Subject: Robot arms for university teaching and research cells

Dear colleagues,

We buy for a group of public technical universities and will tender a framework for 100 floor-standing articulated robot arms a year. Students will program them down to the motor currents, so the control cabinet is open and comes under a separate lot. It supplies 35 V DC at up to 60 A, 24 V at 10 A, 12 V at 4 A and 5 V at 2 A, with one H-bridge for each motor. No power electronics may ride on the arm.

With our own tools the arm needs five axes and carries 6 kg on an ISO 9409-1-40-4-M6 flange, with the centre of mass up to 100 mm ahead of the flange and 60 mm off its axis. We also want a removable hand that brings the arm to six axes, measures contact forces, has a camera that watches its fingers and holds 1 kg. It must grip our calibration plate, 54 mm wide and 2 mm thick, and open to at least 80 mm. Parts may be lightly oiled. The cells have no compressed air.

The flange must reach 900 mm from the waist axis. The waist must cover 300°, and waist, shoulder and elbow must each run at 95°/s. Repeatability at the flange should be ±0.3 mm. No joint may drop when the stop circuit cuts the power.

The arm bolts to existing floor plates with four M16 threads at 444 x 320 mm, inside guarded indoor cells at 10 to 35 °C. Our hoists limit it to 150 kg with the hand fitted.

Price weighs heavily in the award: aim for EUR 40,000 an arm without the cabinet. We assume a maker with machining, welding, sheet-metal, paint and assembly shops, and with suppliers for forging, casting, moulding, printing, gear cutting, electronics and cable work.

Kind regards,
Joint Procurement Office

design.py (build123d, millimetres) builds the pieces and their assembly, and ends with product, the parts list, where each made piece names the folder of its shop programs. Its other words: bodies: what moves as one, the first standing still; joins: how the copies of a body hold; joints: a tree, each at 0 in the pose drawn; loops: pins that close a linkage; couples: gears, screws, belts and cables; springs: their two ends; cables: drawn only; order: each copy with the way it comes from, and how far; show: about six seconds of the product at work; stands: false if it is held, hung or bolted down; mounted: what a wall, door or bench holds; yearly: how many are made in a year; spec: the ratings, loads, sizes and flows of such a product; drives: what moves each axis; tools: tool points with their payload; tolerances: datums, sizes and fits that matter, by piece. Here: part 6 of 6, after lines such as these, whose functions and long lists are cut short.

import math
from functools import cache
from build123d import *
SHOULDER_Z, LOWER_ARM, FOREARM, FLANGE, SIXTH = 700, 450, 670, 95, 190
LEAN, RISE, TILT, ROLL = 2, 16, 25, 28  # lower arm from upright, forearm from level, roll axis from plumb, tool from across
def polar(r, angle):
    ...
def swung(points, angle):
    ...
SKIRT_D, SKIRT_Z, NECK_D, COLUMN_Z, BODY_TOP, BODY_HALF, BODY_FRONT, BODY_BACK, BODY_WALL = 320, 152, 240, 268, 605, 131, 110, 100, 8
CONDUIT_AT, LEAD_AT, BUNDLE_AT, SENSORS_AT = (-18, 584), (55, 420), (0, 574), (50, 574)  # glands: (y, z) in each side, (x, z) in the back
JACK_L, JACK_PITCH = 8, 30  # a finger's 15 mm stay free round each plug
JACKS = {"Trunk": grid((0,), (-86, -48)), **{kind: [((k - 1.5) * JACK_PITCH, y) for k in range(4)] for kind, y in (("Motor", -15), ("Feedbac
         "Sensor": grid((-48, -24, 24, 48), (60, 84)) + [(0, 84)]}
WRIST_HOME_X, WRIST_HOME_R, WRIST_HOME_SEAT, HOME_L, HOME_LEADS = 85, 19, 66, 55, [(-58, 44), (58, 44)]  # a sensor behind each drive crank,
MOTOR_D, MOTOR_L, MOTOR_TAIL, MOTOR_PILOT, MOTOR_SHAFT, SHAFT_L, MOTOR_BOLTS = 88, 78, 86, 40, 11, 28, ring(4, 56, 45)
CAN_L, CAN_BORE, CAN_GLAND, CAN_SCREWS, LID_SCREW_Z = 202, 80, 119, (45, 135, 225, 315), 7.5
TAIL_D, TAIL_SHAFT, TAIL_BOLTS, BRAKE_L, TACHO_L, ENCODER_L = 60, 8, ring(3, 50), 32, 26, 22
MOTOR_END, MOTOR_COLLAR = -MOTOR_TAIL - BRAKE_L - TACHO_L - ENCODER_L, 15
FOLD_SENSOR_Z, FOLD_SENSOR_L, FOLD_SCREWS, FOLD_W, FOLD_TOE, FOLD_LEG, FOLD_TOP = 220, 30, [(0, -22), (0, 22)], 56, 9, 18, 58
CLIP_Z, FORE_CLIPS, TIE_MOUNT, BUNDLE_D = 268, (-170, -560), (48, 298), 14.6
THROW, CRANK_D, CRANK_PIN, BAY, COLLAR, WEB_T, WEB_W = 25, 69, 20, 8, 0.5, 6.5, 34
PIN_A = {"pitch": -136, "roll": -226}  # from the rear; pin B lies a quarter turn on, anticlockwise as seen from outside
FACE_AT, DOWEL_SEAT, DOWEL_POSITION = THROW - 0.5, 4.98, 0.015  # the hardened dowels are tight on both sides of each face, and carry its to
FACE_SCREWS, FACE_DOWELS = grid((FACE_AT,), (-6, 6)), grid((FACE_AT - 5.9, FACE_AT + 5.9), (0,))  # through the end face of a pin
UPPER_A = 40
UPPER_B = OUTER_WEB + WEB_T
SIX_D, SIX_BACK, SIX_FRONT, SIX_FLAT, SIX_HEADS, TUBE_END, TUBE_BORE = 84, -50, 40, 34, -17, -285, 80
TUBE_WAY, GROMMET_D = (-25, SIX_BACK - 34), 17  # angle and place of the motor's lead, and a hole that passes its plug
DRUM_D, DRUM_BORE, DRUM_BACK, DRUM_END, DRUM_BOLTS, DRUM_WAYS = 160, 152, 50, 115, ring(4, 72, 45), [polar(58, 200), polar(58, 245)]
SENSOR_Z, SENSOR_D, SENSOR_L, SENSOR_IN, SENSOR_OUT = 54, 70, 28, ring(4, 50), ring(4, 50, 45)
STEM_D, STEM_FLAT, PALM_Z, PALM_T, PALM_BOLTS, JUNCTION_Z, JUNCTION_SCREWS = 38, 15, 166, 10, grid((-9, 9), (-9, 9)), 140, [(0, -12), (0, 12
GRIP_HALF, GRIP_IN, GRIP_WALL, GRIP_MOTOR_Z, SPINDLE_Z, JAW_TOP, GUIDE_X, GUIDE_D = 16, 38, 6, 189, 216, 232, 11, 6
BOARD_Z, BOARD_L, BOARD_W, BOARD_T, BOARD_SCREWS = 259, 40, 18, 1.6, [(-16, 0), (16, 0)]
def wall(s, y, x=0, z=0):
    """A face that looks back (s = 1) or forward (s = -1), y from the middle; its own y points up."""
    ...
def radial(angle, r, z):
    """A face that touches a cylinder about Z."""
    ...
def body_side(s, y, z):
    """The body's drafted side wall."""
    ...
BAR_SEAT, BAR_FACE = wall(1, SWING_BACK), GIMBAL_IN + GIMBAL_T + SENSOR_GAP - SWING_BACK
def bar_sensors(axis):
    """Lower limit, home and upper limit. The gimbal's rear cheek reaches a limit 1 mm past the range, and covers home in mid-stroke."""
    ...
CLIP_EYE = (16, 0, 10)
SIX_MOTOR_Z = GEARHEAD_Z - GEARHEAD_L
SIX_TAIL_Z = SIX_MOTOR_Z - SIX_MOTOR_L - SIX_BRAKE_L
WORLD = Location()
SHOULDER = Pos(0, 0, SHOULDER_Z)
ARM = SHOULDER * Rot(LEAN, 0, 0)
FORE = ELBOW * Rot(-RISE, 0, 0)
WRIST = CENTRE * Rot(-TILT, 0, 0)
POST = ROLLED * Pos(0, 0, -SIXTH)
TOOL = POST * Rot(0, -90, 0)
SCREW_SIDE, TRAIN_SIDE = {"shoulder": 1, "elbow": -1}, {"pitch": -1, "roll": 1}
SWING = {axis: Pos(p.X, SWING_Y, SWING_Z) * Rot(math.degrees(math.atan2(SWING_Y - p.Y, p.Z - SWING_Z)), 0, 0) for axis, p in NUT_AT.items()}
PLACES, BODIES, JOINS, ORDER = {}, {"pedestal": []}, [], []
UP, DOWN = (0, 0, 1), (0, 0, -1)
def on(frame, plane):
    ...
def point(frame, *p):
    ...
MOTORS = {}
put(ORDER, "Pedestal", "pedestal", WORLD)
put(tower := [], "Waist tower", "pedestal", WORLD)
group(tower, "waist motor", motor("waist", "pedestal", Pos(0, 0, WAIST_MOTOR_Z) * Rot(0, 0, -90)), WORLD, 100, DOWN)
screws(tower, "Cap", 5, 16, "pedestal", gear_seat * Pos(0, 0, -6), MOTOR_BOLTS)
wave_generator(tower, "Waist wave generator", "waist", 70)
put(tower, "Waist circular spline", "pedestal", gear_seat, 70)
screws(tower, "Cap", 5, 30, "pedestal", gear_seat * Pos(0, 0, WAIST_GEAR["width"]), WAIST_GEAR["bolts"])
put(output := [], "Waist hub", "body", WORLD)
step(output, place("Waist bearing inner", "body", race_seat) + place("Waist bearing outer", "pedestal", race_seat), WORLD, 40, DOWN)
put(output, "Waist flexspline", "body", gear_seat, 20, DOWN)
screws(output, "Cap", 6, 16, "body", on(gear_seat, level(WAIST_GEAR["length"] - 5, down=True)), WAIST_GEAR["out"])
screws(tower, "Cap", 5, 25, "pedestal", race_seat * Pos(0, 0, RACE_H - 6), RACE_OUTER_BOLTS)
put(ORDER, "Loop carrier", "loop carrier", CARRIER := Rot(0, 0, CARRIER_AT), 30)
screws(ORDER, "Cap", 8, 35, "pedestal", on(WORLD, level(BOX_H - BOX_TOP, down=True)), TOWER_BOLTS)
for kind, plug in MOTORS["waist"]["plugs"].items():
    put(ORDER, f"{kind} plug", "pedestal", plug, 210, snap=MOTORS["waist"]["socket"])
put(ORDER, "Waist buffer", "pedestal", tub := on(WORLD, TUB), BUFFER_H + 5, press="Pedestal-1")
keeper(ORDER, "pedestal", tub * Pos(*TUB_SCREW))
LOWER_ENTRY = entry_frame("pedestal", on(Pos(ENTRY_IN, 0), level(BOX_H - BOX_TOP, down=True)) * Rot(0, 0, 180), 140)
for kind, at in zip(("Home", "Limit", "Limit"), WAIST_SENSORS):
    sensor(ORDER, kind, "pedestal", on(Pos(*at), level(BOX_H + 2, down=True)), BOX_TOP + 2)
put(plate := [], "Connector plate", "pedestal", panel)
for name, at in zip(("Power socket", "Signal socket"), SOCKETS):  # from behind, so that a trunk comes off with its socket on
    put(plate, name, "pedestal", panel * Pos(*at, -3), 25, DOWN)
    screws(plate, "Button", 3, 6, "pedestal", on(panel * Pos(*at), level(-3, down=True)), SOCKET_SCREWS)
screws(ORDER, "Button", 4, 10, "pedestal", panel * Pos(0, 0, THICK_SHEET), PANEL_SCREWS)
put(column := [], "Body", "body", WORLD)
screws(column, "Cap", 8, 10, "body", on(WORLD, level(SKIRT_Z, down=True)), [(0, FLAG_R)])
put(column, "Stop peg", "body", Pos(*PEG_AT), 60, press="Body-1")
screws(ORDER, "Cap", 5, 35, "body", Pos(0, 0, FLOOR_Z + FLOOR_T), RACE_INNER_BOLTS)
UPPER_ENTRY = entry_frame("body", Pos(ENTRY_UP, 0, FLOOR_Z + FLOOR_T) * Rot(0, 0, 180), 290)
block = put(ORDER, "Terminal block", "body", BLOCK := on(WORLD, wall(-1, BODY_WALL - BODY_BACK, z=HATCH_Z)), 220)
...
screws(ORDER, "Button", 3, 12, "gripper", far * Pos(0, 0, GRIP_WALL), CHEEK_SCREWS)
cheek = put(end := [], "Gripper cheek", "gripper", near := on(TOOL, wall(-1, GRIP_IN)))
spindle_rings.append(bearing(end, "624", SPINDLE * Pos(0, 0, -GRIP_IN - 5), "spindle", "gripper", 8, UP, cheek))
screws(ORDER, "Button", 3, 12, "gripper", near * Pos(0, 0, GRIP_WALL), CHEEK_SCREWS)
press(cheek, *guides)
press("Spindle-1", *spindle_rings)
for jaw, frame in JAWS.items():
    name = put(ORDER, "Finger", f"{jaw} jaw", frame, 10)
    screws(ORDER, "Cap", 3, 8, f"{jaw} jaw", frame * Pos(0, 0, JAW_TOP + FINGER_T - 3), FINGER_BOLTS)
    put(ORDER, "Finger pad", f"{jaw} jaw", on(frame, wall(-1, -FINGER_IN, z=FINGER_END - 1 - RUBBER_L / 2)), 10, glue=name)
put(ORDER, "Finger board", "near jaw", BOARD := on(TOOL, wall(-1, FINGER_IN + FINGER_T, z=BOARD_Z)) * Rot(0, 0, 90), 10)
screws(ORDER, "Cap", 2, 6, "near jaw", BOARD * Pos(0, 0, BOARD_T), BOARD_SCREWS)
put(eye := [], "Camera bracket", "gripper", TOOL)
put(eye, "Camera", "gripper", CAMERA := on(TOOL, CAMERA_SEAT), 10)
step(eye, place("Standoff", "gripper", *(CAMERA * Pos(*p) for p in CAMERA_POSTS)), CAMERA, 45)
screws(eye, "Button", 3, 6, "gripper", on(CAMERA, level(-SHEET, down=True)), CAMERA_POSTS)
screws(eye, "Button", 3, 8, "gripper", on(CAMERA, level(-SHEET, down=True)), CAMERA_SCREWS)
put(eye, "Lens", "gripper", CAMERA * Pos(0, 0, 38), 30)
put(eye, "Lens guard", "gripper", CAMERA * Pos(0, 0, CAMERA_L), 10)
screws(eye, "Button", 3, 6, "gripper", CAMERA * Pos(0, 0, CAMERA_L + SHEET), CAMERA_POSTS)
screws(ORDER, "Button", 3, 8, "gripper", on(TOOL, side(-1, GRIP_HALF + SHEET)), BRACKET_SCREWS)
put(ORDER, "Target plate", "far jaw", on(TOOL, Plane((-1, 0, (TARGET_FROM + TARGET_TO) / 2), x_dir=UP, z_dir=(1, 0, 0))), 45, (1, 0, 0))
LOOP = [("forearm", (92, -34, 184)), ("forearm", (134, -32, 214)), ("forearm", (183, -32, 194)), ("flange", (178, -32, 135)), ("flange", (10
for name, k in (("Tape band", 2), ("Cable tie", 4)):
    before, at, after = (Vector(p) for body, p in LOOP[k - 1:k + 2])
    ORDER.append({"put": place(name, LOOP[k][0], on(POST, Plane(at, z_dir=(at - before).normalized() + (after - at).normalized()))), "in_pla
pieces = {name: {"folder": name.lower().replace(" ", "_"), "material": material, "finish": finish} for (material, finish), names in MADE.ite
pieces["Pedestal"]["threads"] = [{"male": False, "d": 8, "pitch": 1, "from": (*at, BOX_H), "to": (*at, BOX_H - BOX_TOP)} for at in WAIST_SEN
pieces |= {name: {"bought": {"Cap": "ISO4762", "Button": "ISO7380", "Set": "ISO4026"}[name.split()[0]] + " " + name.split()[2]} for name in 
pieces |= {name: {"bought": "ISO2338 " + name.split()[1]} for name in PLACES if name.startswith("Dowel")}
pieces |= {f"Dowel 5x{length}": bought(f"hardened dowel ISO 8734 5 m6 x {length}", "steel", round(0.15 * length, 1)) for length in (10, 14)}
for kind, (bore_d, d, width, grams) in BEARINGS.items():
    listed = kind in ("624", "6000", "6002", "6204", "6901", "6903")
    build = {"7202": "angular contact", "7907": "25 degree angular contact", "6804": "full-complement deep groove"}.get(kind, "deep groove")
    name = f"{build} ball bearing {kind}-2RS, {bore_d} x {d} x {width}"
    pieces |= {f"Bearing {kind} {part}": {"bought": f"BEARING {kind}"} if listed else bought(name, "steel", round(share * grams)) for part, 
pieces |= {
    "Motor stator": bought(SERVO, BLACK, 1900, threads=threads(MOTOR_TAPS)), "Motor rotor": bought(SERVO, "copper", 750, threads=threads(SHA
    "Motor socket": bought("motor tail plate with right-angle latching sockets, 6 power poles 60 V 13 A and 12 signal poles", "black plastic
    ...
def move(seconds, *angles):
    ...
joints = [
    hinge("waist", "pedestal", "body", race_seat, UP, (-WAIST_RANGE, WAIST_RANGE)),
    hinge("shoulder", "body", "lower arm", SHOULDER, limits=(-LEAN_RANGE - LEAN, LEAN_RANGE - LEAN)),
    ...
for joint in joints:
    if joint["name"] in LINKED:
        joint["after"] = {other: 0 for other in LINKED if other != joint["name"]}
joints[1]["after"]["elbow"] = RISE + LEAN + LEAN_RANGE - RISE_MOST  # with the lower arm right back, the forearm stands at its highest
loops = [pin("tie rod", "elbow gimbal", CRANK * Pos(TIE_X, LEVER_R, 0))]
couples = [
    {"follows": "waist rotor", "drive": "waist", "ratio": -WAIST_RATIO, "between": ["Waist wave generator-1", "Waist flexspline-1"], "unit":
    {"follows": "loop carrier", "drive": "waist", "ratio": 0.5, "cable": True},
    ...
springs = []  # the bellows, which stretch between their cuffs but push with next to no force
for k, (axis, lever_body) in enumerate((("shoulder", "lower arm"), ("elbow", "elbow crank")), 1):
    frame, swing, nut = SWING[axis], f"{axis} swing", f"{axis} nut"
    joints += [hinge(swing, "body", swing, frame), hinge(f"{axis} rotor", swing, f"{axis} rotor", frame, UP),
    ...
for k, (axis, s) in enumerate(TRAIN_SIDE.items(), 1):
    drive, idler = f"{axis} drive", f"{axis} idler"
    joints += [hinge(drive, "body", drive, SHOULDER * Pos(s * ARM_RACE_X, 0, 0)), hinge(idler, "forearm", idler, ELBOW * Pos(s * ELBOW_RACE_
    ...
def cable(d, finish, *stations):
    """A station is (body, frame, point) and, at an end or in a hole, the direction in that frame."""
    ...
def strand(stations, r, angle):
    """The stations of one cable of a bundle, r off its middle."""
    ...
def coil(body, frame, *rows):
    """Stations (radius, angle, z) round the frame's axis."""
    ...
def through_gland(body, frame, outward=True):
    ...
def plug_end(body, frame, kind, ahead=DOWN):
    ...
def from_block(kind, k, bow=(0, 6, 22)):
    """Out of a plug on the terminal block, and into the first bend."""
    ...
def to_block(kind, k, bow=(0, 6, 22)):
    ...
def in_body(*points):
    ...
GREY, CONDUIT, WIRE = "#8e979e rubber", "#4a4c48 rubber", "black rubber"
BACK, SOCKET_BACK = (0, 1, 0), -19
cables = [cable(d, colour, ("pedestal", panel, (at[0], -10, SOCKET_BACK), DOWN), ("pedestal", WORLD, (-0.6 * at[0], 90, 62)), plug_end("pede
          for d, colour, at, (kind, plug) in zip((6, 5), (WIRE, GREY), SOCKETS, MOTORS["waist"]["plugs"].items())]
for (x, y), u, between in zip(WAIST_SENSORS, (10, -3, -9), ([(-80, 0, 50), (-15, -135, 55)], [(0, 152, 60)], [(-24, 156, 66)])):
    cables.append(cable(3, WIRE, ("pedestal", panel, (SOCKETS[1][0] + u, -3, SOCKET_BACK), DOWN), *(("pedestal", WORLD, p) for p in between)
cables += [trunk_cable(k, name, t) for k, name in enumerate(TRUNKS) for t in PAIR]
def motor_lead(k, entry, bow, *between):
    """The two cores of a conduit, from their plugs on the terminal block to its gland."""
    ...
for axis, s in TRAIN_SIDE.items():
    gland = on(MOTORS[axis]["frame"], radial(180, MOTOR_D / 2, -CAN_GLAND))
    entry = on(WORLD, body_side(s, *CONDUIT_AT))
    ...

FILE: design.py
for axis, s in SCREW_SIDE.items():
    swing, gland = MOTORS[axis]["body"], on(MOTORS[axis]["frame"], radial(180, MOTOR_D / 2, -CAN_GLAND))
    entry = on(WORLD, body_side(s, *LEAD_AT))
    cables += motor_lead(3 * (s > 0), entry, (s * 12, -3, 20), (s * 80, 26, 430), (s * 98, 50, 422))
    cables.append(cable(12, CONDUIT, *through_gland("body", entry),
                        *in_body((s * 198, 64, 392), (s * 200, 98, 334)), (swing, gland, (0, 0, 24), DOWN), (swing, gland, (0, 0, -2), DOWN)))
    bar, entry, tail = on(SWING[axis], BAR_SEAT), on(WORLD, wall(1, BODY_BACK, s * SENSORS_AT[0], SENSORS_AT[1])), BAR_FACE + HOME_L
    shared = [(swing, bar, (0, 78, tail + 8)), *in_body((s * 72, 238, 568), (s * 58, 184, 572)), ("body", entry, (0, 0, 24), DOWN), ("body", entry, (0, 0, -40), DOWN), *in_body((s * 46, 20, 562))]
    for k, (x, z) in enumerate(bar_sensors(axis)):
        cables.append(cable(3, WIRE, (swing, bar, (x, z, tail), UP), (swing, bar, (x, z - 14, tail + 11 + 3 * k)), *strand(shared, 1.8, 120 * k), *to_block("Sensor", k + 4 * (s > 0))))
for axis, unit in MOTORS.items():  # from the gland to the plug, and from the socket to motor, brake, tachogenerator and encoder
    body, frame, gap = unit["body"], unit["frame"], (TAIL_D + CAN_BORE) / 4
    if axis != "waist":
        cables += [cable(3, colour, (body, frame, (-42, 2 * t, 2 - CAN_GLAND), (1, 0, -0.5)), (body, frame, (-gap, 3 * t, -CAN_GLAND - 12), DOWN), (body, frame, (2 - gap, 11 * t, MOTOR_END + 2), DOWN),
                         plug_end(body, plug, kind)) for colour, t, (kind, plug) in zip((WIRE, GREY), (1, -1), unit["plugs"].items())]
    for d, colour, angle, z in ((2.5, "red rubber", 22, None), (2.5, "blue rubber", 34, None), (2, WIRE, 46, -MOTOR_TAIL - BRAKE_L / 2), (2, WIRE, -40, MOTOR_END + ENCODER_L + TACHO_L / 2), (2, WIRE, -25, MOTOR_END + ENCODER_L / 2)):
        start = (body, unit["plugs"]["Motor" if angle > 0 else "Feedback"], ((angle - math.copysign(34, angle)) / 3, 0, -JACK_L - 1), DOWN)
        end = (body, frame, (*polar(TAIL_D / 2, angle), z), (*polar(-1, angle), 1)) if z else (body, frame, (*polar(gap, angle), -MOTOR_TAIL), UP)
        cables.append(cable(d, colour, start, (body, frame, (*polar(gap, angle), MOTOR_END + 2), UP), end))

# Four cables run outside the arm: sixth axis, force sensor, gripper and camera. The fold sensor's lead lies between them.
# A loop under the body's gland and a bow behind the elbow give them slack for the ends of both ranges
rear = on(WORLD, wall(1, BODY_BACK, *BUNDLE_AT))
clip_ways = [(body, frame, CLIP_EYE, (0, t, 0)) for (body, frame), t in zip(CLIPS, (1, -1, -1))]
to_arm = [*in_body((0, 0, 536), (0, 20, 568)), ("body", rear, (0, 0, -42), UP), ("body", rear, (0, 0, 20), UP),
          *in_body((-8, 150, 556), (-12, 154, 518), (13, 154, 492), (38, 154, 518), (28, 154, 566)), ("body", SHOULDER, (8, 152, -80)), ("lower arm", ARM, (8, 138, 40)), ("lower arm", ARM, (7, 84, 170))]
bundle = [*to_arm, clip_ways[0], *(("lower arm", ARM, p) for p in ((42, 72, 312), (86, 96, 362), (88, 130, 440), (88, 100, 528))), ("forearm", FORE, (86, 0, 108)),
          ("forearm", FORE, (84, -90, 52)), *clip_ways[1:], ("forearm", FORE, (84, -630, -18)), *((body, POST, p) for body, p in LOOP)]
ends = [
    [("flange", GROMMET, (0, 0, 2), DOWN), ("flange", GROMMET, (0, 0, -12), DOWN)],
    [("flange", POST, LOOP[-1][1]), ("flange", POST, (36, -56, -14)), ("flange", POST, (-4, -54, -24)), ("flange", TOOL, (*DRUM_WAYS[1], SIX_FRONT + 3), UP), *coil("flange", TOOL, (64, 280, 67), (68, 335, 68)),
     *coil("gripper", TOOL, (68, 380, 68), (65, 425, 68), (56, 470, 66)), ("gripper", TOOL, (*polar(SENSOR_D / 2, 150), 64), (*polar(-1, 110), 0))],
    *([("flange", POST, (68 + t, -54, -5)), ("flange", POST, (36 + t, -50, -68)), ("flange", POST, (8, -36, -104 - t)), ("flange", POST, (-16 - t, -26, -74)),
       ("flange", TOOL, (DRUM_WAYS[0][0], DRUM_WAYS[0][1] + t, SIX_FRONT + 3), UP), *coil("flange", TOOL, (62 + t, 222, 80), (64 + t, 270, 90), (64 + t, 320, 92)),
       *coil("gripper", TOOL, (62 + t, 370, 94), (58 + t, 420, 96), (52 + t, 470, 100)), *last]
      for t, last in ((-3.2, [*coil("gripper", TOOL, (40, 530, 102), (30, 595, 106)), ("gripper", junction, (0, -17, 5), BACK)]),
                      (3.2, [*coil("gripper", TOOL, (48, 515, 116), (50, 560, 140), (62, 582, 176)), ("gripper", CAMERA, (-4, -11.5, 10), BACK)]))),
]
cables += [cable(6, GREY, *from_block("Arm", k, (-JACKS["Arm"][k][0] / 3, 12, 30)), *strand(bundle, BUNDLE_D / 2 - 3, 45 + 90 * k)[:-1], *end) for k, end in enumerate(ends)]
cables += [
    cable(2.5, WIRE, *from_block("Sensor", 8, (0, 6, 14)), *to_arm[1:], *(("lower arm", ARM, p) for p in ((-20, 64, 182), (-58, 76, 194), (-66, 93, 213))), ("lower arm", FOLD_SENSOR, (0, 0, FOLD_SENSOR_L), DOWN)),
    cable(4, WIRE, ("flange", GROMMET, (0, 0, -12), (-1, 0, 0)), *(("flange", TOOL, (*polar(30, TUBE_WAY[0]), z), DOWN) for z in (SIX_MOTOR_Z, SIX_TAIL_Z - 6)),
          plug_end("flange", SIXTH_PLUG, "Arm")),
    cable(2.5, "red rubber", ("gripper", junction, (6, 17, 5), BACK), ("gripper", TOOL, (22, -27, PALM_Z + 2)), ("gripper", TOOL, (10.5, -22, GRIP_MOTOR_Z), (-1, 0, 0))),
    cable(2, WIRE, ("gripper", junction, (-2, 17, 5), BACK), ("gripper", TOOL, (2, -44, PALM_Z - 6)), ("gripper", TOOL, (4, -54, SPINDLE_Z - 10)), ("near jaw", BOARD, (-11, 0, BOARD_T), DOWN)),
]

def dowel_holes(z, angle=0):
    """The pair in a crank's face is reamed in one set-up and gauged, so that both tight dowels go into any mate."""
    return [{"at": (*at, z), "size": "H7", "position": DOWEL_POSITION} for at in swung(FACE_DOWELS, angle)]


DOWELLED = {"Lower web": dowel_holes(UPPER_A - 2), "Idler web": dowel_holes(UPPER_A + 2) + dowel_holes(UPPER_B + BAY - 2, 90), "Wrist web": dowel_holes(UPPER_A + 2),
            "Drive crank": dowel_holes(UPPER_A + 2), "Idler crank": dowel_holes(UPPER_B + BAY + 2), "Roll crank": dowel_holes(UPPER_A - 2), "Pitch crank": dowel_holes(UPPER_A - 2, -PIN_A["pitch"] - TILT)}

product = {
    "name": "Robot arm with sixth axis, force sensor and gripper",
    "yearly": 100,
    "pieces": pieces, "bodies": BODIES, "joins": JOINS, "joints": joints, "loops": loops, "couples": couples, "springs": springs, "cables": cables, "order": ORDER,
    "tolerances": {name: {"general": "ISO 2768-mK", "features": holes} for name, holes in DOWELLED.items()},
    # Waist: 1.0 N m (2.3 peak) through 158:1 at 70%. Shoulder and elbow: a 5 mm lead at 90% gives 1130 N, on a lever of 103 at the ends of the stroke and 140 between.
    # The tie rod hands the forearm's moment to the elbow screw, so the shoulder screw itself bears 90 N m at most, not the whole moment about the shoulder.
    # The wrist motors give 0.091 N m an ampere, less up to 0.2 N m of drag in the strain wave gear, through 128:1 at 90%.
    # Pitch: 7 A give 50 N m at the crank (73 in a stall); it carries the wrist's weight and 32/19 of the roll torque, 21.8 N m standing still, at 4.3 A.
    # Roll: 6 A give 40 N m at the crank and 23 at the flange; its rated 7 N m take 3.4 A. Both motors also turn with every joint before them
    # Grip: 0.25 N m on a 2 mm lead at 35% gives 260 N, and 200 N after the guides; each finger has half, and its rubber pad holds 1 kg ten times over.
    "drives": [{"joint": "waist", "by": MOTORS["waist"]["by"], "rated": 110, "peak": 250, "speed": 95, "brake": True},
               {"joint": "shoulder", "by": MOTORS["shoulder"]["by"], "rated": 115, "peak": 265, "speed": 95, "brake": True},
               {"joint": "elbow", "by": MOTORS["elbow"]["by"], "rated": 115, "peak": 265, "speed": 95, "brake": True, "with": "shoulder"},
               {"joint": "pitch", "by": MOTORS["pitch"]["by"], "rated": 25, "peak": 50, "speed": 115, "brake": True, "with": "elbow"},
               {"joint": "roll", "by": MOTORS["roll"]["by"], "rated": 7, "peak": 23, "speed": 195, "brake": True, "with": "pitch"},
               {"joint": "turn", "by": ["Sixth stator-1", "Sixth rotor-1"], "rated": 10, "peak": 15, "speed": 120, "brake": True},
               {"joint": "grip", "by": ["Grip motor-1", "Grip motor shaft-1"], "rated": 200, "peak": 300, "speed": 10}],
    "tools": [{"on": "Roll shaft-1", "at": point(WRIST, 0, 0, -FLANGE), "payload_kg": 6}, {"on": "Finger-1", "at": point(TOOL, 0, 0, BOARD_Z), "payload_kg": 1}],
    "show": [move(1.4, 40, -15, 15, -60, -ROLL, 0), move(2, -135, 25, 15, -35, -ROLL - 45, 90), move(0.6, -135, 25, 15, -35, -ROLL - 45, 90, 6),
             move(0.6, -135, 25, 15, -35, -ROLL - 45, 90), move(2, 0, 0, 0, 0, 0, 0)],
    # It is bolted down inside a guarded cell, so the cranks under the elbow and behind the shoulder have no guards of their own.
    "stands": False, "mounted": ["Pedestal-1"],
    "spec": {"grams": 130000},
}
